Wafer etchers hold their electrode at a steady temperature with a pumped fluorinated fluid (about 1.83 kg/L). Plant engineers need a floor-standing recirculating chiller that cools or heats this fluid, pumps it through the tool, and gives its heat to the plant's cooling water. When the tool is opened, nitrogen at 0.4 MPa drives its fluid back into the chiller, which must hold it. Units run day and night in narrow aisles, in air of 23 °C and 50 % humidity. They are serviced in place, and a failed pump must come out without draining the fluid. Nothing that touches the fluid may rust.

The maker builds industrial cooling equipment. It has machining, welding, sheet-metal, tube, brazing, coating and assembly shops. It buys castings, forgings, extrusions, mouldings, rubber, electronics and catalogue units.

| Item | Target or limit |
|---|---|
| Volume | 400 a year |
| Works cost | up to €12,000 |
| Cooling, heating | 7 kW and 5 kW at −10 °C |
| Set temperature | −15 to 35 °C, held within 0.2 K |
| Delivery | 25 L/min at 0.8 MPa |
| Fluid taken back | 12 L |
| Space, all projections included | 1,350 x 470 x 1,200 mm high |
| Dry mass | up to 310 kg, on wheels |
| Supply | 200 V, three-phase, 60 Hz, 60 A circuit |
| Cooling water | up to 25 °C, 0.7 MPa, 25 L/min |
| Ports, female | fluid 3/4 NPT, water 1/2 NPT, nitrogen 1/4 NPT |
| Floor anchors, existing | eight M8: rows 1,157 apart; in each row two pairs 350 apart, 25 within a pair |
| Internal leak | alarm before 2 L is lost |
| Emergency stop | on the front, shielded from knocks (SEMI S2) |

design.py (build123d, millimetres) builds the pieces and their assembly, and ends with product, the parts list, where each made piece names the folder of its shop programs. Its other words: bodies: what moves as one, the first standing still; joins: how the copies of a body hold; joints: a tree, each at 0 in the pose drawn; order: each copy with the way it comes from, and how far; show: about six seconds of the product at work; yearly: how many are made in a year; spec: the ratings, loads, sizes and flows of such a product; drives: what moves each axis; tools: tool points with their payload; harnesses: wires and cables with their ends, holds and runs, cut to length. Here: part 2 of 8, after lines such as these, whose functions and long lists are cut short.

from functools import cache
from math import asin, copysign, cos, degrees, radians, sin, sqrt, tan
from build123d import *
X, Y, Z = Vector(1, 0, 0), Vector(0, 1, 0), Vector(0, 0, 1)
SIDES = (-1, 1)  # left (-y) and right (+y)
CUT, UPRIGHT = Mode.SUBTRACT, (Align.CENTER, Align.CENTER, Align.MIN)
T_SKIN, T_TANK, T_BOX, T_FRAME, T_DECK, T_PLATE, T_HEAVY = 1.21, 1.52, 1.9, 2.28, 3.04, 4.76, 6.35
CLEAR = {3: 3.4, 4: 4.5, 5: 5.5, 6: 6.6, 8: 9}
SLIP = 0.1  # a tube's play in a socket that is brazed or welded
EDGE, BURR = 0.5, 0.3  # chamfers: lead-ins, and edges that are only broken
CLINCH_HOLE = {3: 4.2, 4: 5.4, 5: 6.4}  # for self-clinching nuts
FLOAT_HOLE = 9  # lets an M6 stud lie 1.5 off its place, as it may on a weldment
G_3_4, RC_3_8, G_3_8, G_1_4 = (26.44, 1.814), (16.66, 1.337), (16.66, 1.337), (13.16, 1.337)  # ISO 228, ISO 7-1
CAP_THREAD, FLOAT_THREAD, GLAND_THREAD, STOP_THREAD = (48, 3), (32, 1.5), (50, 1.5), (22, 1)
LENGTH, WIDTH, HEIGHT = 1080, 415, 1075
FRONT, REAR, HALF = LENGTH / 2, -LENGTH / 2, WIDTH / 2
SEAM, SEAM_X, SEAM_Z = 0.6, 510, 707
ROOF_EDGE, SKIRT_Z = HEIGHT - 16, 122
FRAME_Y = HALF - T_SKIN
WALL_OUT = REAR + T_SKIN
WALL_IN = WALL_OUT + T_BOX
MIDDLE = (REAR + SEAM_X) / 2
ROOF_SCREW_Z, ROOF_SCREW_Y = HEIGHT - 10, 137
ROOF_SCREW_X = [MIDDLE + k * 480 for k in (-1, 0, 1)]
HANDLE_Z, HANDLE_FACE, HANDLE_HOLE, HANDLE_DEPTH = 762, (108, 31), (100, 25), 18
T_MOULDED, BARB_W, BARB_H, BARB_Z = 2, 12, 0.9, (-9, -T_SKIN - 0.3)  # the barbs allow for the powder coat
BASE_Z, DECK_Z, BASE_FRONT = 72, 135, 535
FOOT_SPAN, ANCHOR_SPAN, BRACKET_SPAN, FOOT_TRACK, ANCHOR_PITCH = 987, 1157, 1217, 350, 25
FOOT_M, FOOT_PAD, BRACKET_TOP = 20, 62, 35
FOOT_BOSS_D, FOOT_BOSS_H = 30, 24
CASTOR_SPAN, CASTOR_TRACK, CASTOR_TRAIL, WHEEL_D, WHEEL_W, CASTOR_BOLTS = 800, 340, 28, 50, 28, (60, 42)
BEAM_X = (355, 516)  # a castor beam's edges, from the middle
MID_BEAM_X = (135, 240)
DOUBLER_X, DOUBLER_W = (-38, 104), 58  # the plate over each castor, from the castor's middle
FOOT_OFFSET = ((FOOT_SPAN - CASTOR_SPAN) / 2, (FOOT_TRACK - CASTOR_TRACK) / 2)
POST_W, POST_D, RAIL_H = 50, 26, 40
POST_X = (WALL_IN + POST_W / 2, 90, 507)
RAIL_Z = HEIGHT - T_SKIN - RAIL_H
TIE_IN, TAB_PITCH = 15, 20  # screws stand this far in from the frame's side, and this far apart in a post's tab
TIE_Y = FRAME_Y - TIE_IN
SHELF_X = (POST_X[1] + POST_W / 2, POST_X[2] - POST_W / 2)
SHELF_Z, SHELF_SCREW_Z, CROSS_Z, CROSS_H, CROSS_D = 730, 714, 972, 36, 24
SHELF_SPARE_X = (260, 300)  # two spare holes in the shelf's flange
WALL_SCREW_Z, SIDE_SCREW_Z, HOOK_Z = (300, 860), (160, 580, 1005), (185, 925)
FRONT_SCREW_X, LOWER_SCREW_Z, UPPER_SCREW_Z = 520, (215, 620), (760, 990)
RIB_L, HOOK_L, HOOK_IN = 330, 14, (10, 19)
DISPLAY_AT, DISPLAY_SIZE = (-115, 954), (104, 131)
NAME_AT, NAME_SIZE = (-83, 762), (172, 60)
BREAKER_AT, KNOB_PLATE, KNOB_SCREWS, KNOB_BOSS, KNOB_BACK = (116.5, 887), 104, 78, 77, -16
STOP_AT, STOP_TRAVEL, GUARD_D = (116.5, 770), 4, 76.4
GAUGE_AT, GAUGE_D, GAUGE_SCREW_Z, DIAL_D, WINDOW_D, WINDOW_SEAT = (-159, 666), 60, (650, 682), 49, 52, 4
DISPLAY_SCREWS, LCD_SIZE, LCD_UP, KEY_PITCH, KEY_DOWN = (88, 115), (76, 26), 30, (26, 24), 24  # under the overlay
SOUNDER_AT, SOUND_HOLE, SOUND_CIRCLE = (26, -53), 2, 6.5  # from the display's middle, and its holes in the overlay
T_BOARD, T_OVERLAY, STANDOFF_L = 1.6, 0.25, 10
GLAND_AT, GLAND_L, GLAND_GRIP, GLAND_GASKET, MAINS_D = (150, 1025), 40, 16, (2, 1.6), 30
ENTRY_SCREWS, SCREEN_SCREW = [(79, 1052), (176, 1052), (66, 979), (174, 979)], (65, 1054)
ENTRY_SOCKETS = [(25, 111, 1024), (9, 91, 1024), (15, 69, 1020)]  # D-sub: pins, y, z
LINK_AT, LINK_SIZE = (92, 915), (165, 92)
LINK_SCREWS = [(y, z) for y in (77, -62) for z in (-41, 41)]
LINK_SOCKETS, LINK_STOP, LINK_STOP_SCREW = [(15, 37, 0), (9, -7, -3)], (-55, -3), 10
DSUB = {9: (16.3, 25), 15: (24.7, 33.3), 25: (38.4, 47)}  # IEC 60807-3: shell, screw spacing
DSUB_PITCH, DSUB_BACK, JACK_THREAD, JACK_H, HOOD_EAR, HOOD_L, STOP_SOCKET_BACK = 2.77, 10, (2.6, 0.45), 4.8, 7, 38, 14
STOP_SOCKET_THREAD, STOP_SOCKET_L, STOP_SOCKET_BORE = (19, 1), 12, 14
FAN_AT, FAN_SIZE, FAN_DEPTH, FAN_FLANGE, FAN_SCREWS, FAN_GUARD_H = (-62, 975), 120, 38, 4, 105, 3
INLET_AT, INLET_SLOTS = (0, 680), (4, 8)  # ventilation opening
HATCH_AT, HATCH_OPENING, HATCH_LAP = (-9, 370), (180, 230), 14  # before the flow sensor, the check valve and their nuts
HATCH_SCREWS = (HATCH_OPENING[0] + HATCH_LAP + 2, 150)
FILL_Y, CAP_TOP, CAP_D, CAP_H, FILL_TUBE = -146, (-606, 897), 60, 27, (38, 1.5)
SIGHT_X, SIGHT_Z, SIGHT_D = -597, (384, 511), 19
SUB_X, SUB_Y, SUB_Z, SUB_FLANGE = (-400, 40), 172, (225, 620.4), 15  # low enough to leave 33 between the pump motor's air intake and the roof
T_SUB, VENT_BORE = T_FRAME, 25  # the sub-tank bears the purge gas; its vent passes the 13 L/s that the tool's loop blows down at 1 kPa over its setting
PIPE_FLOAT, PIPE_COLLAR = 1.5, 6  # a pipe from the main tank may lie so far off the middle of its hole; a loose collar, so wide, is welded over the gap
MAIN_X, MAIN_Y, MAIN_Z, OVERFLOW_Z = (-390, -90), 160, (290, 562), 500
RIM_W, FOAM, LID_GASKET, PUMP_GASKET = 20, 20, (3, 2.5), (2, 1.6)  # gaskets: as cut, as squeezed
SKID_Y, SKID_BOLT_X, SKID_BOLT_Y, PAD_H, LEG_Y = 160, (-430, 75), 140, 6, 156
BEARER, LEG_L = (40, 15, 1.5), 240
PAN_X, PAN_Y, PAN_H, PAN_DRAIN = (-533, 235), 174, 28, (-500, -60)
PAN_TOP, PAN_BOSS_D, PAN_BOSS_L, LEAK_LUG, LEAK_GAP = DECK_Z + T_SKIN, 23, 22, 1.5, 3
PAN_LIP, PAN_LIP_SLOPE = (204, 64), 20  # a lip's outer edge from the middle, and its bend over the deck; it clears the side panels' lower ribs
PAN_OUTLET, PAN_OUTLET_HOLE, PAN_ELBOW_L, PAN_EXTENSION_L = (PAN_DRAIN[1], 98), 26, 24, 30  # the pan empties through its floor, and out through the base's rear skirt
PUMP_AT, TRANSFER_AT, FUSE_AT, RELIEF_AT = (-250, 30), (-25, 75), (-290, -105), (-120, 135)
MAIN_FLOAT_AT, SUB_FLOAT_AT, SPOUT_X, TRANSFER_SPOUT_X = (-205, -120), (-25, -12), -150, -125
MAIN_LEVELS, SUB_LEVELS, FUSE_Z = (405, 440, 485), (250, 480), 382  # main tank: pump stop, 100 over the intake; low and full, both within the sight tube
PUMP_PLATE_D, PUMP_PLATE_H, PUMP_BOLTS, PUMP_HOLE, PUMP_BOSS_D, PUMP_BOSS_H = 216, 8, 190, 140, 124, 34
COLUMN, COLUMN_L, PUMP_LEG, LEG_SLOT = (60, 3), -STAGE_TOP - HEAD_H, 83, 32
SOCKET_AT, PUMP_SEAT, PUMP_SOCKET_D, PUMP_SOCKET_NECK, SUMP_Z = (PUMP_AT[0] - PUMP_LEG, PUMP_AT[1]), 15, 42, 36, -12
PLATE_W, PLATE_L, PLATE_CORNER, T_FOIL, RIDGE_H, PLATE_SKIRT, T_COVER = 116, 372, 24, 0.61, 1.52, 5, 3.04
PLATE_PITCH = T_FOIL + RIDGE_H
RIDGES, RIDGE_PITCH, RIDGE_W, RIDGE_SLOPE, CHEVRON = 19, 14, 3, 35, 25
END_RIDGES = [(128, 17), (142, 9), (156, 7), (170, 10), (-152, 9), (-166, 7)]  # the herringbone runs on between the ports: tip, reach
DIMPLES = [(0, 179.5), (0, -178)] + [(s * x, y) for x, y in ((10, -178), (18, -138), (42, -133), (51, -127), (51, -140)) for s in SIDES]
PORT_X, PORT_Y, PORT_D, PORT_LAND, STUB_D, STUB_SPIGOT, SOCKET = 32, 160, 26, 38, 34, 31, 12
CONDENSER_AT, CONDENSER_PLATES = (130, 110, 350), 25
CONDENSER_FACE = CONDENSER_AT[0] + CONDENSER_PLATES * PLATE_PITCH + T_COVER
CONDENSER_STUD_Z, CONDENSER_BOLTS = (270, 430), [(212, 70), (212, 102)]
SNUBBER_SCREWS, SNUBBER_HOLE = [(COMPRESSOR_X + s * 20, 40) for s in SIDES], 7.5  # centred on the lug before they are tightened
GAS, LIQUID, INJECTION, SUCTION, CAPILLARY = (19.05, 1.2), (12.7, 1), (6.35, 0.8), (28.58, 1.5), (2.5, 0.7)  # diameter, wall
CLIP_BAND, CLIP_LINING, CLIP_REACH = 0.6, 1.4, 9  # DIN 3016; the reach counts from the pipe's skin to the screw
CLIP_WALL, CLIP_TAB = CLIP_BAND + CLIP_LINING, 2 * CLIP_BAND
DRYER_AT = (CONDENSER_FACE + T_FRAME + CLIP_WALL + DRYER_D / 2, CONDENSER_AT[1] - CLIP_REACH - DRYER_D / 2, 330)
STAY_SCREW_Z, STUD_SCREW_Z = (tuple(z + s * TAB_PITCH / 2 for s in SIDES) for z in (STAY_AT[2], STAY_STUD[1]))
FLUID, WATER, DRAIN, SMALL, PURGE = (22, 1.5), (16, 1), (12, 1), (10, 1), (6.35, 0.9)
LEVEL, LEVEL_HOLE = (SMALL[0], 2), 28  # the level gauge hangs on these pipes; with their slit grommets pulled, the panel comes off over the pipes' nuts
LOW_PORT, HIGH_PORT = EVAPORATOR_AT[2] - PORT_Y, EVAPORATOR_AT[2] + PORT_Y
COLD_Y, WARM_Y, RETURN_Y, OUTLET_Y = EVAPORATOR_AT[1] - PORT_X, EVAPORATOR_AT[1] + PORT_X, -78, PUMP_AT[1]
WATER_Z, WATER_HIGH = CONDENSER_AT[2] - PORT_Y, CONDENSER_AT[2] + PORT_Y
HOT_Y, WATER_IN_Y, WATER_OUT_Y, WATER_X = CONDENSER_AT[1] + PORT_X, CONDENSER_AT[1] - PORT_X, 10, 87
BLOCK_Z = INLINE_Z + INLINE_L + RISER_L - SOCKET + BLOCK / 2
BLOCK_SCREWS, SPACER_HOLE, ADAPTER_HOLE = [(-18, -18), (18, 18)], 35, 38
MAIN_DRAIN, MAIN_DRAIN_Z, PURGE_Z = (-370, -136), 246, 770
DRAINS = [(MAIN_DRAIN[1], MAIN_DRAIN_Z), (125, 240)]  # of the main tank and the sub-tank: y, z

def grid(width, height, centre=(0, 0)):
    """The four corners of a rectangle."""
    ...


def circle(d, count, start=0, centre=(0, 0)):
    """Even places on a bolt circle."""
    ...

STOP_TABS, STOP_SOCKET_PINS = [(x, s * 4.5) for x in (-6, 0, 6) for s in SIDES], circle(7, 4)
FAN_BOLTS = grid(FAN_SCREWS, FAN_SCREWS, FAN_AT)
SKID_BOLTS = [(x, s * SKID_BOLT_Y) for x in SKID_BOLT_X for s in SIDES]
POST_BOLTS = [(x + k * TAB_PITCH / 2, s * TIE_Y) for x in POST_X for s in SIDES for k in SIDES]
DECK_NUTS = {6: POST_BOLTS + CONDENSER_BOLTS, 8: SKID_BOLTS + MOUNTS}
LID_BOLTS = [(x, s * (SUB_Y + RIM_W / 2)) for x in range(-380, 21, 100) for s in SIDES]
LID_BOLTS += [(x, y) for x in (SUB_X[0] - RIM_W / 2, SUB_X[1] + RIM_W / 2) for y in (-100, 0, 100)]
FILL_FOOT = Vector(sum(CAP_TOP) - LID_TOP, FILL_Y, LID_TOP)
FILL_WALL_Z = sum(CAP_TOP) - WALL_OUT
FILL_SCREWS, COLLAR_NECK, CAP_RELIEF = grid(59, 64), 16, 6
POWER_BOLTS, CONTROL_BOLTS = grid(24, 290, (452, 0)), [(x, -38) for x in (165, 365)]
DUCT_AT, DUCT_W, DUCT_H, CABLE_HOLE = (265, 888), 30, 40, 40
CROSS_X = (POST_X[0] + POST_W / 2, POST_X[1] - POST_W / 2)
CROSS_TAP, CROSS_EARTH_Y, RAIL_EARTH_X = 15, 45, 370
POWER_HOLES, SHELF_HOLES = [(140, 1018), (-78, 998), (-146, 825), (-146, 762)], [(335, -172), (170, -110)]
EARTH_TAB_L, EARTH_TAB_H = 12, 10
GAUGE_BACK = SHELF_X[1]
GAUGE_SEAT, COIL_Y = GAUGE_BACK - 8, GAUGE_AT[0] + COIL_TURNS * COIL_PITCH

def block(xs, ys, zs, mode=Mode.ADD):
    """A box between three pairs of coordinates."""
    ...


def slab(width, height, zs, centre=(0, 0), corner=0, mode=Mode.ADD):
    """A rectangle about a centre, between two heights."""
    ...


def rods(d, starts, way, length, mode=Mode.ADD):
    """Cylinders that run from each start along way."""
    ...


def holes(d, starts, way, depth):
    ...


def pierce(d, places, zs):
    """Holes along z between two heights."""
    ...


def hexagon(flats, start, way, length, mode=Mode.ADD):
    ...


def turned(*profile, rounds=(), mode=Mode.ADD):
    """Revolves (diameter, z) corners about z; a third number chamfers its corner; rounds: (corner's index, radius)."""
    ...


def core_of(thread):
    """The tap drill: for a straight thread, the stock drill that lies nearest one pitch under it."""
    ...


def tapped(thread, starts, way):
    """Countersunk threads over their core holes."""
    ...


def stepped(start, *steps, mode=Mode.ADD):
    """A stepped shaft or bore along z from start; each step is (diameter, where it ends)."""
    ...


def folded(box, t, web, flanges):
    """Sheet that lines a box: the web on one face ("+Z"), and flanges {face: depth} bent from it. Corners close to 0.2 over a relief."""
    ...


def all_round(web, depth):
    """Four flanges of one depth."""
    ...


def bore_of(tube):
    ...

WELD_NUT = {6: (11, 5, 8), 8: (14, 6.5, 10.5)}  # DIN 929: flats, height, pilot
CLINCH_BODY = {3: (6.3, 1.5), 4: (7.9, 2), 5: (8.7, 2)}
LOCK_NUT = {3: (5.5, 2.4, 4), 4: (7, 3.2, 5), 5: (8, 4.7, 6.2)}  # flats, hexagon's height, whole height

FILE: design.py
@cache
def make_weld_nut(m):
    flats, height, pilot = WELD_NUT[m]
    with BuildPart() as nut:
        hexagon(flats, (0, 0, 0), Z, height)
        stepped(-0.9, (pilot, 0))
        stepped(-0.9, (m, height), mode=CUT)
    return nut.part


@cache
def make_clinch_nut(m):
    d, height = CLINCH_BODY[m]
    with BuildPart() as nut:
        stepped(-0.9, (CLINCH_HOLE[m], 0), (d, height))
        stepped(-0.9, (m, height), mode=CUT)
    return nut.part


@cache
def make_lock_nut(m):
    flats, height, top = LOCK_NUT[m]
    with BuildPart() as nut:
        hexagon(flats, (0, 0, 0), Z, height)
        turned((0, height), (flats - 0.5, height), (flats - 0.5, top, EDGE), (0, top))
        stepped(0, (m, top), mode=CUT)
    return nut.part


@cache
def make_earth_tab():
    """A 6.3 blade (DIN 46244) along +x, on a foot that is spot welded to a panel."""
    with BuildPart() as tab:
        slab(12, 10, (0, 0.8), corner=1)
        folded(((-1, EARTH_TAB_L), (-3.15, 3.15), (0, EARTH_TAB_H + 0.4)), 0.8, "+Z", {"-X": EARTH_TAB_H})
    return tab.part


@cache
def make_weld_stud(m, length):
    with BuildPart() as stud:
        stepped(0, (m + 1.5, 1), (m, length))
    return stud.part


@cache
def make_grommet(hole, flange, bore):
    with BuildPart() as grommet:
        stepped(-3, (flange, 0), (hole, T_BOX), (flange, T_BOX + 3))
        stepped(-3, (bore, T_BOX + 3), mode=CUT)
    return grommet.part


@cache
def make_pipe_clip(d, m):
    """The band of a rubber-lined clip round z; its tabs lie toward -y and reach along +x."""
    half, seat, screw = 1.5 * (m - 1), d / 2 + CLIP_WALL, d / 2 + CLIP_REACH
    with BuildPart() as clip:
        stepped(-half, (2 * seat, half))
        block((0, screw), (-seat, CLIP_TAB - seat), (-half, half))
        rods(2 * half, [(screw, -seat, 0)], Y, CLIP_TAB)
        stepped(-half, (d + 2 * CLIP_LINING, half), mode=CUT)
        holes(CLEAR[m], [(screw, -seat, 0)], Y, CLIP_TAB)
    return clip.part


@cache
def make_clip_lining(d, m):
    half, outside = 1.5 * (m - 1) + 1, d + 2 * CLIP_LINING
    with BuildPart() as lining:
        turned((d, -half), (outside, -half), (outside, half), (d, half))
    return lining.part


@cache
def make_cable_tie(d):
    with BuildPart() as tie:
        turned((d, -3.8), (d + 3, -3.8), (d + 3, 3.8), (d, 3.8))
        block((d / 2 + 0.5, d / 2 + 8), (-6, 6), (-6, 6))
    return tie.part


# ---------------------------------------------------------------- base and running gear


def make_deck():
    """The base, folded skirts down; z = 0 is its top."""
    depth = DECK_Z - BASE_Z
    with BuildPart() as deck:
        folded(((WALL_OUT, BASE_FRONT), (-FRAME_Y, FRAME_Y), (-depth, 0)), T_DECK, "+Z", all_round("+Z", depth))
        for s in SIDES:  # the side skirts lap the ends
            block((WALL_OUT + 1.5, BASE_FRONT), (s * FRAME_Y, s * (FRAME_Y - T_DECK)), (-depth, -2 * T_DECK - 1))
        for m, places in DECK_NUTS.items():
            pierce(WELD_NUT[m][2] + SLIP, places, (-T_DECK, 0))
        slab(40, 30, (-T_DECK, 0), (PAN_DRAIN[0] - 5, PAN_DRAIN[1]), 3, CUT)  # passes the pan's elbow
        holes(PAN_OUTLET_HOLE, [(WALL_OUT, PAN_OUTLET[0], PAN_OUTLET[1] - DECK_Z)], X, T_DECK)
    return deck.part


@cache
def make_castor_beam():
    """A channel under each end of the deck, welded to both side skirts; x counts from the castors."""
    depth, half = DECK_Z - T_DECK - BASE_Z, FRAME_Y - T_DECK - SLIP
    with BuildPart() as beam:
        folded(([x - CASTOR_SPAN / 2 for x in BEAM_X], (-half, half), (0, depth)), T_DECK, "-Z", {"-X": depth, "+X": depth})
        for s in SIDES:
            pierce(6, grid(*CASTOR_BOLTS, (0, s * CASTOR_TRACK / 2)), (0, T_DECK))
            pierce(FOOT_M + 1, [(FOOT_OFFSET[0], s * FOOT_TRACK / 2)], (0, T_DECK))
            block((-BEAM_X[1], BEAM_X[1]), (s * (TIE_Y - 10), s * half), (depth - 12, depth), CUT)  # clears the deck's bend and the posts' screws
        holes(PAN_OUTLET_HOLE, [(BEAM_X[1] - CASTOR_SPAN / 2, -PAN_OUTLET[0], PAN_OUTLET[1] - BASE_Z)], -X, T_DECK)
    return beam.part


@cache
def make_beam_doubler():
    """Welded into a beam's end, where it forks round the foot boss and lengthens the castor's threads; z = 0 is its middle."""
    with BuildPart() as doubler:
        with BuildSketch():
            with Locations((sum(DOUBLER_X) / 2, 0)):
                RectangleRounded(DOUBLER_X[1] - DOUBLER_X[0], DOUBLER_W, 3)
            with Locations((DOUBLER_X[1], FOOT_OFFSET[1])):
                SlotCenterToCenter(2 * (DOUBLER_X[1] - FOOT_OFFSET[0]), FOOT_BOSS_D + 0.4, mode=CUT)
            with GridLocations(*CASTOR_BOLTS, 2, 2):
                Circle(6 / 2, mode=CUT)
        extrude(amount=T_PLATE / 2, both=True)
    return doubler.part


def make_middle_beam():
    depth, half = DECK_Z - T_DECK - BASE_Z, FRAME_Y - 2 * T_DECK
    with BuildPart() as beam:
        folded(((0, MID_BEAM_X[1] - MID_BEAM_X[0]), (-half, half), (0, depth)), T_DECK, "-Z", {"-X": depth, "+X": depth})
    return beam.part


@cache
def make_foot_boss():
    with BuildPart() as boss:
        turned((FOOT_M, 0, EDGE), (FOOT_BOSS_D, 0, BURR), (FOOT_BOSS_D, FOOT_BOSS_H, 1), (FOOT_M, FOOT_BOSS_H, EDGE))
    return boss.part


@cache
def make_levelling_foot():
    with BuildPart() as foot:
        turned((0, 0), (FOOT_PAD, 0), (FOOT_PAD, 11), (36, 15), (FOOT_M, 15), (FOOT_M, 112), (0, 112), rounds=[(2, 5)])
        hexagon(24, (0, 0, 15), Z, 7)
    return foot.part


@cache
def make_seismic_bracket(hand):
    """A stepped plate that is slid on sideways once the machine is level; the foot's stem passes through its origin."""
    t, width, heel, riser = T_HEAVY, 50, -28, 41
    toe, anchor = (BRACKET_SPAN - FOOT_SPAN) / 2, (ANCHOR_SPAN - FOOT_SPAN) / 2
    with BuildPart() as bracket:
        folded(((heel, riser + t / 2), (-width / 2, width / 2), (0, BRACKET_TOP)), t, "+Z", {"+X": BRACKET_TOP / 2})
        folded(((riser - t / 2, toe), (-width / 2, width / 2), (0, BRACKET_TOP)), t, "-Z", {"-X": BRACKET_TOP / 2})
        ends = bracket.edges().filter_by(Axis.Z).group_by(Axis.X)
        fillet(ends[0] + ends[-1], 2)
        with BuildSketch(), Locations((0, hand * width / 2)):  # open toward the machine's middle
            SlotCenterToCenter(width, FOOT_M + 1, rotation=90)
        extrude(amount=BRACKET_TOP, mode=CUT)
        pierce(CLEAR[8], [(anchor, s * ANCHOR_PITCH / 2) for s in SIDES], (0, t))  # M8 floor anchors
    return bracket.part


@cache
def make_castor_plate():
    with BuildPart() as plate:
        slab(76, 58, (BASE_Z - 3, BASE_Z), corner=6)
        stepped(BASE_Z - 15, (22, BASE_Z - 13.2), (14, BASE_Z - 10), (50, BASE_Z - 3))
        pierce(CLEAR[6], grid(*CASTOR_BOLTS), (BASE_Z - 3, BASE_Z))
    return plate.part


@cache
def make_castor_fork():
    top, axle, half = BASE_Z - 10, WHEEL_D / 2, WHEEL_W / 2 + 5
    with BuildPart() as fork:
        with BuildSketch(Plane.XZ) as cheek:
            Polygon((18, top), (-22, top), (-22, 38), (-37, 31), (-37, 16), (18, 16), align=None)
            fillet(cheek.vertices().sort_by_distance((18, 16))[0], 28)
            fillet(cheek.vertices().sort_by_distance((-37, 16))[0], 8)
        extrude(amount=half, both=True)
        block((-40, 20), (3 - half, half - 3), (0, top - 3), CUT)
        stepped(top - 3, (14.2, top), mode=CUT)
        rods(10, [(-CASTOR_TRAIL, -half - 4, axle)], Y, 2 * half + 8)
    return fork.part


@cache
def make_castor_wheel():
    half = WHEEL_W / 2
    with BuildPart() as wheel:
        turned((10.1, -half - 1.8), (20, -half - 1.8), (20, -half), (WHEEL_D, -half), (WHEEL_D, half), (20, half), (20, half + 1.8), (10.1, half + 1.8), rounds=[(3, 3), (4, 3)])
    return wheel.part


def make_drain_pan():
    """Its corners are welded shut; the beads that fill their slits and reliefs are left out. Lips on its side walls catch what runs off the tank's foam"""
    (edge, rise), slope = PAN_LIP, radians(PAN_LIP_SLOPE)
    inner, tip = PAN_Y - T_SKIN, rise + (edge - PAN_Y) * tan(slope)
    under, over = (PAN_Y, rise), (inner, rise + T_SKIN * (1 - sin(slope)) / cos(slope))  # the two corners of the lip's bend
    with BuildPart() as pan:
        folded((PAN_X, (-PAN_Y, PAN_Y), (0, PAN_H)), T_SKIN, "-Z", all_round("-Z", PAN_H))
        with BuildSketch(Plane.YZ.offset(sum(CROSS_X) / 2)) as wall:  # between the posts
            Polygon((inner, PAN_H), (PAN_Y, PAN_H), under, (edge, tip), (edge - T_SKIN * sin(slope), tip + T_SKIN * cos(slope)), over, align=None)
            fillet(wall.vertices().sort_by_distance(under)[0], T_SKIN)
            fillet(wall.vertices().sort_by_distance(over)[0], 2 * T_SKIN)
            mirror(about=Plane.YZ)
        extrude(amount=(CROSS_X[1] - CROSS_X[0]) / 2 - 1, both=True)
        pierce(CLEAR[8], SKID_BOLTS, (0, T_SKIN))
        pierce(CLEAR[6], CONDENSER_BOLTS, (0, T_SKIN))
        pierce(15, [PAN_DRAIN], (0, T_SKIN))
    return pan.part


def make_pan_boss():
    with BuildPart() as boss:
        turned((core_of(RC_3_8), 0, BURR), (PAN_BOSS_D, 0, BURR), (PAN_BOSS_D, PAN_BOSS_L, EDGE), (core_of(RC_3_8), PAN_BOSS_L))
        tapped(RC_3_8, [(0, 0, PAN_BOSS_L)], -Z)
    return boss.part


def make_pan_elbow():
    """A street elbow: R 3/8 upward, Rc 3/8 toward -x."""
    with BuildPart() as elbow:
        turned((0, -11), (22, -11), (22, 12), (RC_3_8[0], 12), (RC_3_8[0], PAN_ELBOW_L), (0, PAN_ELBOW_L), rounds=[(1, 6)])
        rods(21, [(0, 0, 0)], -X, PAN_ELBOW_L)
        stepped(-6, (11, PAN_ELBOW_L), mode=CUT)
        holes(10, [(0, 0, 0)], -X, PAN_ELBOW_L)
        holes(RC_3_8[0], [(-PAN_ELBOW_L, 0, 0)], X, 11)
    return elbow.part


def make_pan_extension():
    with BuildPart() as extension:
        stepped(-9, (RC_3_8[0], 2))
        hexagon(21, (0, 0, 2), Z, PAN_EXTENSION_L - 2)
        stepped(-9, (11, PAN_EXTENSION_L - 11), (RC_3_8[0], PAN_EXTENSION_L), mode=CUT)
    return extension.part


def make_pan_plug():
    with BuildPart() as plug:
        stepped(-9, (RC_3_8[0], 0))
        hexagon(19, (0, 0, 0), Z, 7)
    return plug.part


def make_leak_sensor():
    """Its steel lug lies under a bolt of the condenser's bracket, and its prism looks at the pan's floor, z = 0."""
    with BuildPart() as sensor:
        slab(14, 32, (T_FRAME, T_FRAME + LEAK_LUG), (0, -9), 4)
        rods(24, [(0, -32, LEAK_GAP)], Z, 12)
        pierce(CLEAR[6], [(0, 0)], (T_FRAME, T_FRAME + LEAK_LUG))
    return sensor.part


# ---------------------------------------------------------------- frame


@cache
def make_post():
    """One channel serves all six places; its web lies on y = 0, its foot on z = 0."""
    height, edge = RAIL_Z - DECK_Z, POST_W / 2
    with BuildPart() as post:
        folded(((-edge, edge), (0, POST_D), (0, height)), T_FRAME, "-Y", all_round("-Y", POST_D))
        for m, zs in ((6, (0, T_FRAME)), (5, (height - T_FRAME, height))):
            pierce(CLEAR[m], [(s * TAB_PITCH / 2, TIE_IN) for s in SIDES], zs)
        holes(CLINCH_HOLE[4], [(-edge, TIE_IN, z - DECK_Z) for z in WALL_SCREW_Z + SIDE_SCREW_Z + GAUGE_SCREW_Z + STAY_SCREW_Z + STUD_SCREW_Z], X, POST_W)
        holes(CLINCH_HOLE[5], [(-edge, TIE_IN, z - DECK_Z) for z in (SHELF_SCREW_Z, CROSS_Z)], X, POST_W)
        holes(CLINCH_HOLE[4], [(s * (FRONT_SCREW_X - POST_X[2]), 0, z - DECK_Z) for s in SIDES for z in LOWER_SCREW_Z + UPPER_SCREW_Z], Y, T_FRAME)
        for z in HOOK_Z:
            block((-edge, edge), (HOOK_IN[0] - 0.2, HOOK_IN[1] + 1), (z - DECK_Z - T_SKIN / 2, z - DECK_Z + 2.5), CUT)
    return post.part


def make_rail(side):
    """An angle on top of the posts of one side; its upright leg lies on y = 0."""
    height = RAIL_H - 1.5
    with BuildPart() as rail:
        folded(((WALL_IN, POST_X[2] + POST_W / 2), (0, POST_D), (0, height)), T_FRAME, "-Y", {"-Z": POST_D})
        pierce(CLINCH_HOLE[5], [(x, TIE_IN) for x, y in POST_BOLTS + [(RAIL_EARTH_X, -TIE_Y)] if y * side > 0], (0, T_FRAME))
        holes(CLINCH_HOLE[4], [(x, 0, ROOF_SCREW_Z - RAIL_Z) for x in ROOF_SCREW_X], Y, T_FRAME)
        if side > 0:
            mirror(about=Plane.XZ, mode=Mode.REPLACE)
    return rail.part


@cache
def make_cross_rail():
    half = TIE_Y + 10
    with BuildPart() as rail:
        folded(((0, CROSS_D), (-half, half), (-CROSS_H / 2, CROSS_H / 2)), T_BOX, "-X", {"+Z": CROSS_D})
        holes(CLEAR[5], [(0, s * TIE_Y, 0) for s in SIDES], X, T_BOX)
        pierce(CLINCH_HOLE[4], [(CROSS_TAP, y) for y in (-GLAND_AT[0], CROSS_EARTH_Y, GLAND_AT[0])], (0, CROSS_H / 2))
    return rail.part


def make_shelf():
    """Ties the four front posts and carries the electrics over the compressor; z = 0 is its top."""
    half, depth = FRAME_Y - 2, 26
    with BuildPart() as shelf:
        folded((SHELF_X, (-half, half), (-depth, 0)), T_BOX, "+Z", all_round("+Z", depth))
        holes(CLEAR[5], [(SHELF_X[0], s * TIE_Y, SHELF_SCREW_Z - SHELF_Z) for s in SIDES], X, SHELF_X[1] - SHELF_X[0])
        pierce(CLINCH_HOLE[4], POWER_BOLTS + CONTROL_BOLTS, (-T_BOX, 0))
        pierce(CABLE_HOLE, SHELF_HOLES, (-T_BOX, 0))
        pierce(SNUBBER_HOLE, SNUBBER_SCREWS, (-T_BOX, 0))
        holes(CLEAR[4], [(x, -half, SHELF_SCREW_Z - SHELF_Z) for x in SHELF_SPARE_X], Y, T_BOX)
        with BuildSketch(Plane.YZ.offset(SHELF_X[1])), Locations((0, -depth)):  # passes the lifting lug when the compressor is drawn out to the front
            RectangleRounded(44, 34, 4)
        extrude(amount=-T_BOX, mode=CUT)
    return shelf.part


# ---------------------------------------------------------------- skin


def make_top_panel():
    """z = 0 is the roof."""
    depth, screw = HEIGHT - ROOF_EDGE, ROOF_SCREW_Z - HEIGHT
    with BuildPart() as panel:
        folded(((REAR, SEAM_X - SEAM), (-HALF, HALF), (-depth, 0)), T_SKIN, "+Z", {"-X": depth, "-Y": depth, "+Y": depth})
        with BuildSketch(Plane.YZ.offset(REAR)):  # the rear flange is cut back between its screws, to 6 for the die
            Polygon((-118, -depth), (118, -depth), (114, 4 - depth), (114, -6), (-114, -6), (-114, 4 - depth), align=None)
        extrude(amount=T_SKIN, mode=CUT)
        holes(CLEAR[4], [(x, -HALF, screw) for x in ROOF_SCREW_X], Y, WIDTH)
        holes(CLEAR[4], [(REAR, s * ROOF_SCREW_Y, screw) for s in SIDES], X, T_SKIN)
    return panel.part


def make_side_panel(side):
    """Its outer face lies on y = 0; the rear flange wraps the rear panel."""
    screw_in = T_SKIN + TIE_IN
    with BuildPart() as panel:
        folded(((REAR, SEAM_X - SEAM), (0, 24), (SKIRT_Z, ROOF_EDGE - SEAM)), T_SKIN, "-Y", {"-X": 24})
        with BuildSketch(Plane.XZ), Locations((MIDDLE, HANDLE_Z)):
            Rectangle(*HANDLE_HOLE)
        extrude(amount=-T_SKIN, mode=CUT)
        holes(CLEAR[4], [(REAR, screw_in, z) for z in SIDE_SCREW_Z], X, T_SKIN)
        holes(10, [(REAR, screw_in, z) for z in WALL_SCREW_Z], X, T_SKIN)
        if side > 0:
            mirror(about=Plane.XZ, mode=Mode.REPLACE)
    return panel.part


@cache
def make_panel_rib():
    """An angle inside a side panel; its finger hooks into a post's slot at x = 0"""
    with BuildPart() as rib:
        folded(((-RIB_L, -1), (0, HOOK_IN[1]), (-T_SKIN / 2, 16)), T_SKIN, "-Z", {"-Y": 16})
        with BuildSketch():
            Polygon((-1, HOOK_IN[0]), (HOOK_L - 6, HOOK_IN[0]), (HOOK_L, HOOK_IN[0] + 3), (HOOK_L, HOOK_IN[1]), (-1, HOOK_IN[1]), align=None)
        extrude(amount=T_SKIN / 2, both=True)
    return rib.part


@cache
def make_recessed_handle():
    """Snaps into a side panel; z = 0 is the panel's face, and the pocket lies below it."""
    width, height, wall = HANDLE_HOLE[0] - 0.5, HANDLE_HOLE[1] - 0.5, T_MOULDED
    ramp, catch = BARB_Z
    with BuildPart() as handle:
        with BuildSketch():
            RectangleRounded(*HANDLE_FACE, 1.5)
        extrude(amount=wall, taper=2)
        with BuildSketch():
            RectangleRounded(width, height, 3)
        extrude(amount=-HANDLE_DEPTH, taper=1)
        fillet(handle.edges().group_by(Axis.Z)[0], 2.5)
        with BuildSketch(Plane.XY.offset(wall)):
            RectangleRounded(width - 2 * wall, height - 2 * wall, 1.5)
        extrude(amount=-HANDLE_DEPTH, taper=1, mode=CUT)
        fillet(handle.edges(Select.LAST).group_by(Axis.Z)[0], 1)
        with BuildSketch(Plane.YZ):  # a barb in the middle of each long wall, which bends to let it pass
            Polygon((height / 2 - 1, catch), (height / 2 - 1, ramp), (height / 2 + BARB_H, -2.2), (height / 2 + BARB_H, catch), align=None)
            mirror(about=Plane.YZ)
        extrude(amount=BARB_W / 2, both=True)
    return handle.part


def make_upper_front_panel():
    """Its outer face lies on x = 0."""
    depth = FRONT - SEAM_X
    face = Plane.YZ.offset(-T_SKIN)
    with BuildPart() as panel:
        folded(((-depth, 0), (-HALF, HALF), (SEAM_Z + SEAM, HEIGHT)), T_SKIN, "+X", all_round("+X", depth) | {"-Z": 7.5})
        with BuildSketch(face):
            with Locations((DISPLAY_AT[0], DISPLAY_AT[1] + LCD_UP)):
                RectangleRounded(*LCD_SIZE, 1)
            with Locations((DISPLAY_AT[0], DISPLAY_AT[1] - KEY_DOWN)), GridLocations(*KEY_PITCH, 3, 2):
                Circle(10)  # the overlay gives here under a finger
            with Locations(DISPLAY_AT), Locations(SOUNDER_AT):
                Circle(5)
            with Locations(*grid(*DISPLAY_SCREWS, DISPLAY_AT)):
                Circle(4.2 / 2)  # clinch standoffs M3
            with Locations(BREAKER_AT):
                Circle(KNOB_BOSS / 2 + 4)
            with Locations(*grid(KNOB_SCREWS, KNOB_SCREWS, BREAKER_AT)):
                Circle(CLEAR[3] / 2)
            with Locations(STOP_AT):
                Circle(22.3 / 2)  # IEC 60947-5-1 mounting hole
        extrude(amount=T_SKIN, mode=CUT)
        holes(CLEAR[4], [(FRONT_SCREW_X - FRONT, -HALF, z) for z in UPPER_SCREW_Z], Y, WIDTH)
    return panel.part


def make_lower_front_panel():
    depth, bottom = FRONT - SEAM_X, DECK_Z + SEAM
    with BuildPart() as panel:
        folded(((-depth, 0), (-HALF, HALF), (bottom, SEAM_Z)), T_SKIN, "+X", all_round("+X", depth) | {"-Z": 7.5, "+Z": 7.5})
        for s in SIDES:  # the side flanges lap the base
            block((-depth, BASE_FRONT - FRONT), (s * FRAME_Y, s * HALF), (SKIRT_Z, bottom + 5))
        holes(GAUGE_D + 1, [(0, *GAUGE_AT)], -X, T_SKIN)
        holes(CLEAR[4], [(FRONT_SCREW_X - FRONT, -HALF, z) for z in LOWER_SCREW_Z], Y, WIDTH)
    return panel.part

def make_rear_panel():
    """Its outer face lies on x = 0."""
    round_holes = [
        (CLEAR[4], [(s * TIE_Y, z) for s in SIDES for z in WALL_SCREW_Z + SIDE_SCREW_Z] + FAN_BOLTS),
        (4, [SCREEN_SCREW]),
        (CLINCH_HOLE[4], [(s * ROOF_SCREW_Y, ROOF_SCREW_Z) for s in SIDES] + ENTRY_SCREWS + grid(*HATCH_SCREWS, HATCH_AT)),
        (CLINCH_HOLE[4], [(FILL_Y + y, FILL_WALL_Z + z) for y, z in FILL_SCREWS]),
        (CLINCH_HOLE[3], [(LINK_AT[0] + y, LINK_AT[1] + z) for y, z in LINK_SCREWS]),
        (CLEAR[5], [(port + y, BLOCK_Z + z) for port in (OUTLET_Y, RETURN_Y) for y, z in BLOCK_SCREWS]),
        (ADAPTER_HOLE, [(OUTLET_Y, BLOCK_Z), (RETURN_Y, BLOCK_Z)]),
        (32, [(WATER_IN_Y, WATER_Z), (WATER_OUT_Y, WATER_Z)]),
        (26, DRAINS),
        (21.5, [(OUTLET_Y, PURGE_Z)]),
        (LEVEL_HOLE, [(FILL_Y, z) for z in SIGHT_Z]),
        (62, [GLAND_AT]),
    ]
    with BuildPart() as panel:
        with BuildSketch(Plane.YZ):
            with Locations((0, DECK_Z - 1)):
                Rectangle(2 * FRAME_Y - 3, HEIGHT - DECK_Z - 2, align=(Align.CENTER, Align.MIN))
            for d, places in round_holes:
                with Locations(*places):
                    Circle(d / 2, mode=CUT)
            for middle, size in (((100, 1020), (78, 46)), ((122, 1024), (38, 58))):  # behind the entry plate's sockets
                with Locations(middle):
                    RectangleRounded(*size, 2, mode=CUT)
            with Locations(LINK_AT):
                RectangleRounded(LINK_SIZE[0] - 14, LINK_SIZE[1] - 24, 3, mode=CUT)
            with Locations(HATCH_AT):
                RectangleRounded(*HATCH_OPENING, 10, mode=CUT)
            with Locations((FILL_Y, FILL_WALL_Z - T_BOX / 2)):
                SlotOverall(62, FILL_TUBE[0] + 3, rotation=90, mode=CUT)
            for row in range(-5, 6):  # fan grille
                reach = sqrt(57**2 - (row * 10) ** 2)
                with Locations(*[(FAN_AT[0] + s * (reach / 2 + 1), FAN_AT[1] + row * 10) for s in SIDES]):
                    SlotOverall(reach - 2, 6, mode=CUT)
            with Locations(INLET_AT), GridLocations(60, 10, *INLET_SLOTS):
                SlotOverall(54, 6, mode=CUT)
            with Locations(*[(FILL_Y + 22, z) for z in MAIN_LEVELS[1:]]):  # low and full marks beside the sight tube
                SlotOverall(16, 2.5, mode=CUT)
        extrude(amount=T_BOX)
    return panel.part


def make_service_hatch():
    with BuildPart() as hatch:
        slab(*(side + 2 * HATCH_LAP for side in HATCH_OPENING), (0, T_SKIN), corner=6)
        pierce(CLEAR[4], grid(*HATCH_SCREWS), (0, T_SKIN))
    return hatch.part


def dsub_cutouts(sockets):
    """Upright cut-outs for D-subs that are mounted from behind."""
    for pins, y, z in sockets:
        shell, screws = DSUB[pins]
        block((-T_TANK, 0), (y - 5.5, y + 5.5), (z - shell / 2 - 1, z + shell / 2 + 1), CUT)
        holes(3.2, [(0, y, z + s * screws / 2) for s in SIDES], -X, T_TANK)


def make_entry_plate():
    """Carries the cable gland and the signal sockets; its inner face lies on x = 0."""
    top = ROOF_EDGE - SEAM
    with BuildPart() as plate:
        with BuildSketch(Plane.YZ) as outline:
            Polygon((58, 972), (182, 972), (182, top), (72, top), (72, 1049), (58, 1049), align=None)
            fillet(outline.vertices(), 2)
        extrude(amount=-T_TANK)
        holes(GLAND_THREAD[0] + 0.5, [(0, *GLAND_AT)], -X, T_TANK)
        holes(CLEAR[4], [(0, *p) for p in ENTRY_SCREWS], -X, T_TANK)
        dsub_cutouts(ENTRY_SOCKETS)
    return plate.part


def make_interface_plate():
    with BuildPart() as plate:
        with BuildSketch(Plane.YZ):
            RectangleRounded(*LINK_SIZE, 2)
        extrude(amount=-T_TANK)
        holes(CLEAR[3], [(0, *p) for p in LINK_SCREWS], -X, T_TANK)
        holes(STOP_SOCKET_THREAD[0] + 0.5, [(0, *LINK_STOP)], -X, T_TANK)
        holes(CLEAR[3], [(0, LINK_STOP[0] + s * LINK_STOP_SCREW, LINK_STOP[1] - s * LINK_STOP_SCREW) for s in SIDES], -X, T_TANK)
        dsub_cutouts(LINK_SOCKETS)
    return plate.part


def dsub_pins(pins):
    """The contacts from number 1 on: the long row, then the short one."""
    return [(x, (k - (n - 1) / 2) * DSUB_PITCH) for x, n in ((1.42, (pins + 1) // 2), (-1.42, pins // 2)) for k in range(n)]


def dsub_shell(pins, grow, height, mode=Mode.ADD):
    with BuildSketch() as outline:
        Trapezoid(DSUB[pins][0] + 0.6 + 2.4 * grow, 7.9 + 2 * grow, 80, rotation=90)
        fillet(outline.vertices(), 2 + grow)
    extrude(outline.sketch, height, mode=mode)


@cache
def make_dsub(pins):
    """A female D-sub, long side along y; z = 0 is the front of its flange."""
    shell, screws = DSUB[pins]
    with BuildPart() as socket:
        slab(12.5, screws + 6, (-3, 0), corner=1)
        slab(10, shell + 2, (-DSUB_BACK, -3), corner=2)
        dsub_shell(pins, 0, 6)
        pierce(1.1, dsub_pins(pins), (2, 6))
        pierce(3, [(0, s * screws / 2) for s in SIDES], (-3, 0))
    return socket.part


def make_dsub_plug(pins):
    """A hooded male plug that bridges the remote contacts until a tool is connected; z = 0 bears on the jack posts."""
    screws = DSUB[pins][1]
    half = screws / 2 - 3.5
    with BuildPart() as plug:
        with BuildSketch(Plane.YZ):
            Polygon((0, 0), (half + 6.5, 0), (half + 6.5, HOOD_EAR), (half, HOOD_EAR), (half, 22), (8, HOOD_L - 5), (8, HOOD_L), (0, HOOD_L), align=None)
            mirror(about=Plane.YZ)
        extrude(amount=7.5, both=True)
        cheeks = plug.faces().sort_by(Axis.X)
        chamfer(cheeks[0].edges() + cheeks[-1].edges(), 1)
        dsub_shell(pins, 0.6, -4.5)
        dsub_shell(pins, 0.1, -4.5, CUT)
        pierce(2.9, [(0, s * screws / 2) for s in SIDES], (0, HOOD_EAR))
        pierce(9, [(0, 0)], (HOOD_L - 3, HOOD_L))
        with Locations((0, 0, 17)), GridLocations(15, 2, 2, 7):  # grip
            Box(1, 1, 9, mode=CUT)
    return plug.part


@cache
def make_jack_post():
    with BuildPart() as post:
        stepped(-5, (3, 0))
        hexagon(4.8, (0, 0, 0), Z, JACK_H)
        stepped(1, (JACK_THREAD[0], JACK_H), mode=CUT)
    return post.part


def make_stop_socket():
    with BuildPart() as socket:
        slab(27, 27, (-3, 0), corner=3)
        stepped(-STOP_SOCKET_BACK, (16, -3), (STOP_SOCKET_THREAD[0], STOP_SOCKET_L))
        stepped(2, (STOP_SOCKET_BORE, STOP_SOCKET_L), mode=CUT)
        rods(1.6, [(x, y, 2) for x, y in STOP_SOCKET_PINS], Z, 7)
        pierce(CLEAR[3], [(s * LINK_STOP_SCREW, s * LINK_STOP_SCREW) for s in SIDES], (-3, 0))
    return socket.part


def make_stop_plug():
    """Closes the stop loop until a tool's own stop is connected; z = 0 bears on the socket's mouth."""
    d, insert = STOP_SOCKET_THREAD[0], STOP_SOCKET_BORE - 0.2
    with BuildPart() as plug:
        turned((0, -9), (insert, -9, EDGE), (insert, 0), (d, 0), (d, -8), (22, -8, EDGE), (22, 4, EDGE), (17, 4), (15, 20), (0, 20), rounds=[(8, 3)])
        with Locations((0, 0, -2)), PolarLocations(11, 12):  # grip
            Box(1.2, 1.5, 9)
        pierce(1.7, STOP_SOCKET_PINS, (-9, -2))
    return plug.part


def make_cable_gland():
    """Its cap nut has closed the seal on the supply cable."""
    with BuildPart() as gland:
        turned((0, -12), (GLAND_THREAD[0], -12), (GLAND_THREAD[0], 12), (55, 12), (55, GLAND_L), (0, GLAND_L), rounds=[(4, 8)])
        with BuildSketch():
            RegularPolygon(27.5, 6, major_radius=False, rotation=30)
            Circle(30, mode=Mode.INTERSECT)
        extrude(amount=6)
        with Locations((0, 0, 22)), PolarLocations(27, 6, 30), GridLocations(0, 2, 1, 5):
            Box(4, 1, 16)
        stepped(-12, (MAINS_D + 6, GLAND_L - GLAND_GRIP), (MAINS_D, GLAND_L), mode=CUT)
    return gland.part


def make_gland_nut():
    with BuildPart() as nut:
        with BuildSketch():
            RegularPolygon(28, 8, major_radius=False, rotation=22.5)
            Circle(GLAND_THREAD[0] / 2, mode=CUT)
        extrude(amount=8)
    return nut.part


# ---------------------------------------------------------------- front controls; z = 0 is the panel's face, x runs to the right, y up


def make_display_overlay():
    with BuildPart() as overlay:
        slab(*DISPLAY_SIZE, (0, T_OVERLAY), corner=2)
        slab(LCD_SIZE[0] - 3, LCD_SIZE[1] - 3, (0, T_OVERLAY), (0, LCD_UP), mode=CUT)  # the display's window
        pierce(SOUND_HOLE, [SOUNDER_AT, *circle(SOUND_CIRCLE, 6, centre=SOUNDER_AT)], (0, T_OVERLAY))
    return overlay.part


def make_name_plate():
    with BuildPart() as plate:
        slab(*NAME_SIZE, (0, T_FOIL), corner=1)
    return plate.part


def make_display_board():
    with BuildPart() as board:
        slab(DISPLAY_SCREWS[0] + 12, DISPLAY_SCREWS[1] + 12, (0, T_BOARD), corner=2)
        pierce(3.2, grid(*DISPLAY_SCREWS), (0, T_BOARD))
    return board.part


def make_lcd():
    with BuildPart() as lcd:
        slab(LCD_SIZE[0] + 8, LCD_SIZE[1] + 12, (0, 6.5))
        slab(LCD_SIZE[0] - 1, LCD_SIZE[1] - 1, (6.5, STANDOFF_L - 0.4))
    return lcd.part


def make_knob_plate():
    """Screwed to the panel from behind; it comes off over the knob."""
    with BuildPart() as plate:
        slab(KNOB_PLATE, KNOB_PLATE, (0, 6), corner=2)
        stepped(0, (KNOB_BOSS + 1.5, 6), mode=CUT)
        pierce(3, grid(KNOB_SCREWS, KNOB_SCREWS), (0, 5.4))
    return plate.part


def make_knob_body():
    """Stands on the breaker's drive frame; its boss looks through the panel."""
    face = KNOB_BACK + 5
    with BuildPart() as body:
        slab(86, 86, (KNOB_BACK, face), corner=1.5)
        turned((0, face), (KNOB_BOSS, face), (KNOB_BOSS - 2, 5), (60, 5), (60, 7.5), (0, 7.5), rounds=[(2, 0.5)])
        stepped(KNOB_BACK, (30, face), (20.2, 7.5), mode=CUT)
        pierce(7, grid(KNOB_SCREWS, KNOB_SCREWS), (KNOB_BACK, face))
    return body.part


def make_breaker_knob():
    """Drawn level, at OFF."""
    with BuildPart() as knob:
        stepped(KNOB_BACK - 14, (10, KNOB_BACK + 0.5), (28, KNOB_BACK + 4.8), (20, 7.7), (49, 20))
        with BuildSketch(Plane.XY.offset(20)) as grip:
            Polygon((-26, -6), (-14, -9), (20, -9), (28, -5), (28, 5), (20, 9), (-14, 9), (-26, 6), align=None)
            fillet(grip.vertices(), 2)
        extrude(amount=22)
    return knob.part


def make_stop_guard():
    """A moulded shroud, clamped under the switch's bezel (SEMI S2)."""
    with BuildPart() as guard:
        turned((22.4, 0), (57.4, 0), (60.6, 17), (63, 17), (64.2, 7), (72, 7), (GUARD_D - 2 * T_MOULDED, 0), (GUARD_D, 0), (76, 9), (68, 9), (64.5, 32), (60.5, 32),
               (54, T_MOULDED), (22.4, T_MOULDED), rounds=[(1, 1.5), (2, 0.5), (3, 0.5), (4, 1), (5, 0.5), (8, 1), (9, 0.5), (10, 0.5), (11, 0.5), (12, 1)])
    return guard.part


def make_stop_switch():
    with BuildPart() as switch:
        stepped(-42, (20, -16), (STOP_THREAD[0], 2), (30, 11))
        stepped(-12, (16.2, -4), (14.2, 11), mode=CUT)
        for x, y in STOP_TABS:
            slab(2.8, 0.5, (-49, -42), (x, y))
    return switch.part


def make_stop_button():
    under = 11 + STOP_TRAVEL
    with BuildPart() as button:
        turned((0, -8), (16, -8), (16, -4), (14, -4), (14, under), (40, under), (40, 25), (24, 27), (0, 27.5), rounds=[(6, 3), (7, 40)])
    return button.part


def make_pressure_gauge():
    back = GAUGE_BACK - FRONT
    with BuildPart() as gauge:
        turned((0, back - 14), (12, back - 14), (12, -30), (41, -30), (41, -6), (GAUGE_D, -6), (GAUGE_D, 7), (0, 7), rounds=[(6, 2)])
        hexagon(17, (0, 0, back), Z, -30 - back)
        stepped(-8, (2.1, -1), (DIAL_D, WINDOW_SEAT), (WINDOW_D, 7), mode=CUT)
        stepped(back - 14, (CAPILLARY[0] + SLIP, GAUGE_SEAT - FRONT), (bore_of(CAPILLARY), -20), mode=CUT)
    return gauge.part


def make_gauge_dial():
    with BuildPart() as dial:
        turned((3, -1), (DIAL_D, -1), (DIAL_D, 0), (3, 0))
        with PolarLocations(21, 11, -45, 270, endpoint=True):
            Box(4, 0.7, 0.6, mode=CUT)
    return dial.part


def make_gauge_hand():
    with BuildPart() as hand:
        stepped(-8, (2, 1), (5, 2.5))
        with BuildSketch(Plane.XY.offset(1.5)):
            Polygon((-1.5, -4), (1.5, -4), (0.5, 21), (-0.5, 21), align=None)
        extrude(amount=0.6)
    return hand.part


def make_gauge_window():
    with BuildPart() as window:
        stepped(WINDOW_SEAT, (WINDOW_D, WINDOW_SEAT + 2))
    return window.part


def make_gauge_bracket():
    """Lies behind the front left post, with the gauge's axis at its origin"""
    screws = [(-TIE_Y - GAUGE_AT[0], z - GAUGE_AT[1]) for z in GAUGE_SCREW_Z]
    with BuildPart() as bracket:
        slab(58, 48, (-T_BOX, 0), (-12, 0), 3)
        pierce(12.5, [(0, 0)], (-T_BOX, 0))
        pierce(CLEAR[4], screws, (-T_BOX, 0))
    return bracket.part


# ---------------------------------------------------------------- plate heat exchangers; they stack along z


def corrugation(z, shrink, mode):
    """The herringbone ridges, the two raised port lands, and dimples in the corners that these leave, rising from z. All are brazed to the next plate."""
    foot = RIDGE_H / tan(radians(RIDGE_SLOPE)) - shrink
    half = (RIDGE_W / 2 + foot) / cos(radians(CHEVRON))

    def chevron(reach):
        rise = reach * tan(radians(CHEVRON))
        return (0, -half), (reach, rise - half), (reach, rise + half), (0, half), (-reach, rise + half), (-reach, rise - half)

    with BuildSketch(Plane.XY.offset(z)) as pattern:
        with Locations((0, -12)), GridLocations(0, RIDGE_PITCH, 1, RIDGES):
            Polygon(*chevron(PLATE_W / 2 - 6 + foot), align=None)
        for tip, reach in END_RIDGES:
            with Locations((0, tip)):
                Polygon(*chevron(reach + foot), align=None)
        with Locations((PORT_X, -PORT_Y), (PORT_X, PORT_Y)):
            Circle(PORT_LAND / 2 + foot)
        with Locations(*DIMPLES):
            Circle(RIDGE_W / 2 + foot)
    extrude(pattern.sketch, RIDGE_H, taper=90 - RIDGE_SLOPE, mode=mode)


@cache
def make_exchanger_plate():
    """Each plate nests in the skirt of the one before, turned by 180 degrees: ridges cross, and a raised land seals on a low one."""
    flare = tan(asin(T_FOIL / PLATE_PITCH))

    def skirt(z, inset):
        grow = z * flare - inset
        with BuildSketch(Plane.XY.offset(z)) as outline:
            RectangleRounded(PLATE_W + 2 * grow, PLATE_L + 2 * grow, PLATE_CORNER + grow)
        return outline.sketch

    with BuildPart() as plate:
        loft([skirt(0, 0), skirt(PLATE_SKIRT, 0)], ruled=True)
        loft([skirt(z, PLATE_PITCH * flare) for z in (T_FOIL, PLATE_SKIRT)], ruled=True, mode=CUT)
        corrugation(T_FOIL, 0, Mode.ADD)
        corrugation(0, T_FOIL * tan(radians(RIDGE_SLOPE / 2)), CUT)
        pierce(PORT_D, grid(2 * PORT_X, 2 * PORT_Y), (0, PLATE_PITCH))
    return plate.part


@cache
def make_exchanger_cover():
    with BuildPart() as cover:
        slab(PLATE_W - SLIP, PLATE_L - SLIP, (0, T_COVER), corner=PLATE_CORNER)
        pierce(STUB_SPIGOT + SLIP, [(-PORT_X, s * PORT_Y) for s in SIDES], (0, T_COVER))
    return cover.part


@cache
def make_stub(tube, length):
    """Its spigot reaches through the cover to the plate's land; the far end is a socket for the tube."""
    tip, seat = -T_COVER - RIDGE_H, length - SOCKET
    bore, socket, neck = int(bore_of(tube)), tube[0] + SLIP, round(tube[0]) + 4
    with BuildPart() as stub:
        turned((bore, tip, BURR), (STUB_SPIGOT, tip, BURR), (STUB_SPIGOT, 0), (STUB_D, 0), (STUB_D, seat, BURR), (neck, seat), (neck, length, BURR),
               (socket, length, EDGE), (socket, seat), (bore, seat))
    return stub.part


def make_condenser_bracket():
    """x = 0 is the condenser's face, z = 0 the pan's floor."""
    with BuildPart() as bracket:
        folded(((0, 42), (54, 122), (0, 315)), T_FRAME, "-X", {"-Z": 42})
        holes(FLOAT_HOLE, [(0, CONDENSER_AT[1], z - PAN_TOP) for z in (*CONDENSER_STUD_Z, DRYER_AT[2])], X, T_FRAME)
        pierce(CLEAR[6], [(x - CONDENSER_FACE, y) for x, y in CONDENSER_BOLTS], (0, T_FRAME))
    return bracket.part


# ---------------------------------------------------------------- tanks; z = 0 is the underside of each

COLLARED = [(FLUID, OUTLET_Y, LOW_PORT), (FLUID, RETURN_Y, LOW_PORT), (DRAIN, *DRAINS[0]), *((LEVEL, FILL_Y, z) for z in SIGHT_Z)]
REAR_PIPES = [*COLLARED, (DRAIN, *DRAINS[1])]
SUB_L, SUB_H, SUB_MID = SUB_X[1] - SUB_X[0], SUB_Z[1] - SUB_Z[0], (sum(SUB_X) / 2, 0)
MAIN_L, MAIN_H = MAIN_X[1] - MAIN_X[0], MAIN_Z[1] - MAIN_Z[0]


def make_sub_tank_shell():
    """Floor and rear in one, with a low flange that the front is welded on."""
    with BuildPart() as shell:
        folded((SUB_X, (-SUB_Y, SUB_Y), (0, SUB_H)), T_SUB, "-Z", {"-X": SUB_H, "+X": SUB_FLANGE})
        for tube, y, z in REAR_PIPES:
            play = 2 * PIPE_FLOAT if (tube, y, z) in COLLARED else SLIP
            holes(tube[0] + play, [(SUB_X[0], y, z - SUB_Z[0])], X, T_SUB)
    return shell.part


@cache
def make_pipe_collar(tube):
    with BuildPart() as collar:
        with BuildSketch():
            Circle(tube[0] / 2 + PIPE_COLLAR)
            Circle(tube[0] / 2 + SLIP, mode=CUT)
        extrude(amount=T_TANK)
    return collar.part


def make_sub_tank_front():
    """Its outer face lies on x = 0; the evaporator hangs in its two holes."""
    with BuildPart() as wall:
        block((-T_SUB, 0), (-SUB_Y, SUB_Y), (SUB_FLANGE, SUB_H))
        holes(STUB_D + SLIP, [(0, COLD_Y, z - SUB_Z[0]) for z in (LOW_PORT, HIGH_PORT)], -X, T_SUB)
    return wall.part


def make_main_tank_shell():
    """Its lower front is the weir to the sub-tank."""
    with BuildPart() as shell:
        folded((MAIN_X, (-MAIN_Y, MAIN_Y), (0, MAIN_H)), T_TANK, "-Z", {"-X": MAIN_H, "+X": OVERFLOW_Z - MAIN_Z[0]})
        pierce(PUMP_SOCKET_NECK + SLIP, [SOCKET_AT, (SPOUT_X, WARM_Y)], (0, T_TANK))
        pierce(DRAIN[0] + SLIP, [MAIN_DRAIN], (0, T_TANK))
        holes(SMALL[0] + SLIP, [(MAIN_X[0], FILL_Y, z - MAIN_Z[0]) for z in SIGHT_Z], X, T_TANK)
    return shell.part


@cache
def make_tank_side(length, height, t):
    """Stands inside its shell, from y = 0 toward -y."""
    with BuildPart() as side:
        with BuildSketch(Plane.XZ) as outline:
            with Locations((t, t)):
                Rectangle(length - 2 * t, height - t, align=Align.MIN)
            fillet(outline.vertices().group_by(Axis.Y)[0], t)
        extrude(amount=t)
    return side.part


@cache
def make_tank_leg():
    height = MAIN_Z[0] - SUB_Z[0] - T_SUB
    with BuildPart() as leg:
        folded(((-LEG_L / 2, LEG_L / 2), (0, 22), (0, height)), T_TANK, "-Y", {"-Z": 22, "+Z": 22})
        holes(30, [(x, 0, height / 2) for x in range(-50, 51, 50)], Y, T_TANK)
    return leg.part


def make_socket_bearer():
    """A box tube from leg to leg. The pump's socket stands on it, and presses with 585 N at 0.95 MPa."""
    width, height, wall = BEARER
    with BuildPart() as bearer:
        with BuildSketch():
            RectangleRounded(width, height, 2 * wall)
            RectangleRounded(width - 2 * wall, height - 2 * wall, wall, mode=CUT)
        extrude(amount=LEG_Y - T_TANK, both=True)
    return bearer.part


def pump_opening(centre, thickness):
    """A keyhole that passes the stages and the leg beside them."""
    with BuildSketch() as keyhole, Locations(centre):
        Circle(PUMP_HOLE / 2)
        with Locations((-PUMP_LEG / 2, 0)):
            SlotCenterToCenter(PUMP_LEG, LEG_SLOT)
    extrude(keyhole.sketch, thickness, mode=CUT)


def make_main_tank_cover():
    with BuildPart() as cover:
        block(MAIN_X, (-MAIN_Y, MAIN_Y), (0, T_TANK))
        pump_opening(PUMP_AT, T_TANK)
        for d, place in ((34, MAIN_FLOAT_AT), (14, FUSE_AT), (20, (TRANSFER_SPOUT_X, TRANSFER_AT[1])), (56, (FILL_FOOT.X, FILL_Y + 40))):
            pierce(d, [place], (0, T_TANK))
    return cover.part


def tank_mouth(thickness, hole):
    slab(SUB_L + 2 * RIM_W, 2 * (SUB_Y + RIM_W), (0, thickness), SUB_MID, 8)
    slab(SUB_L - 2 * T_SUB, 2 * (SUB_Y - T_SUB), (0, thickness), SUB_MID, mode=CUT)
    pierce(hole, LID_BOLTS, (0, thickness))


def make_tank_rim():
    with BuildPart() as rim:
        tank_mouth(T_HEAVY, 6)
    return rim.part


def make_lid_gasket():
    with BuildPart() as gasket:
        tank_mouth(LID_GASKET[0], 7)
    return gasket.part
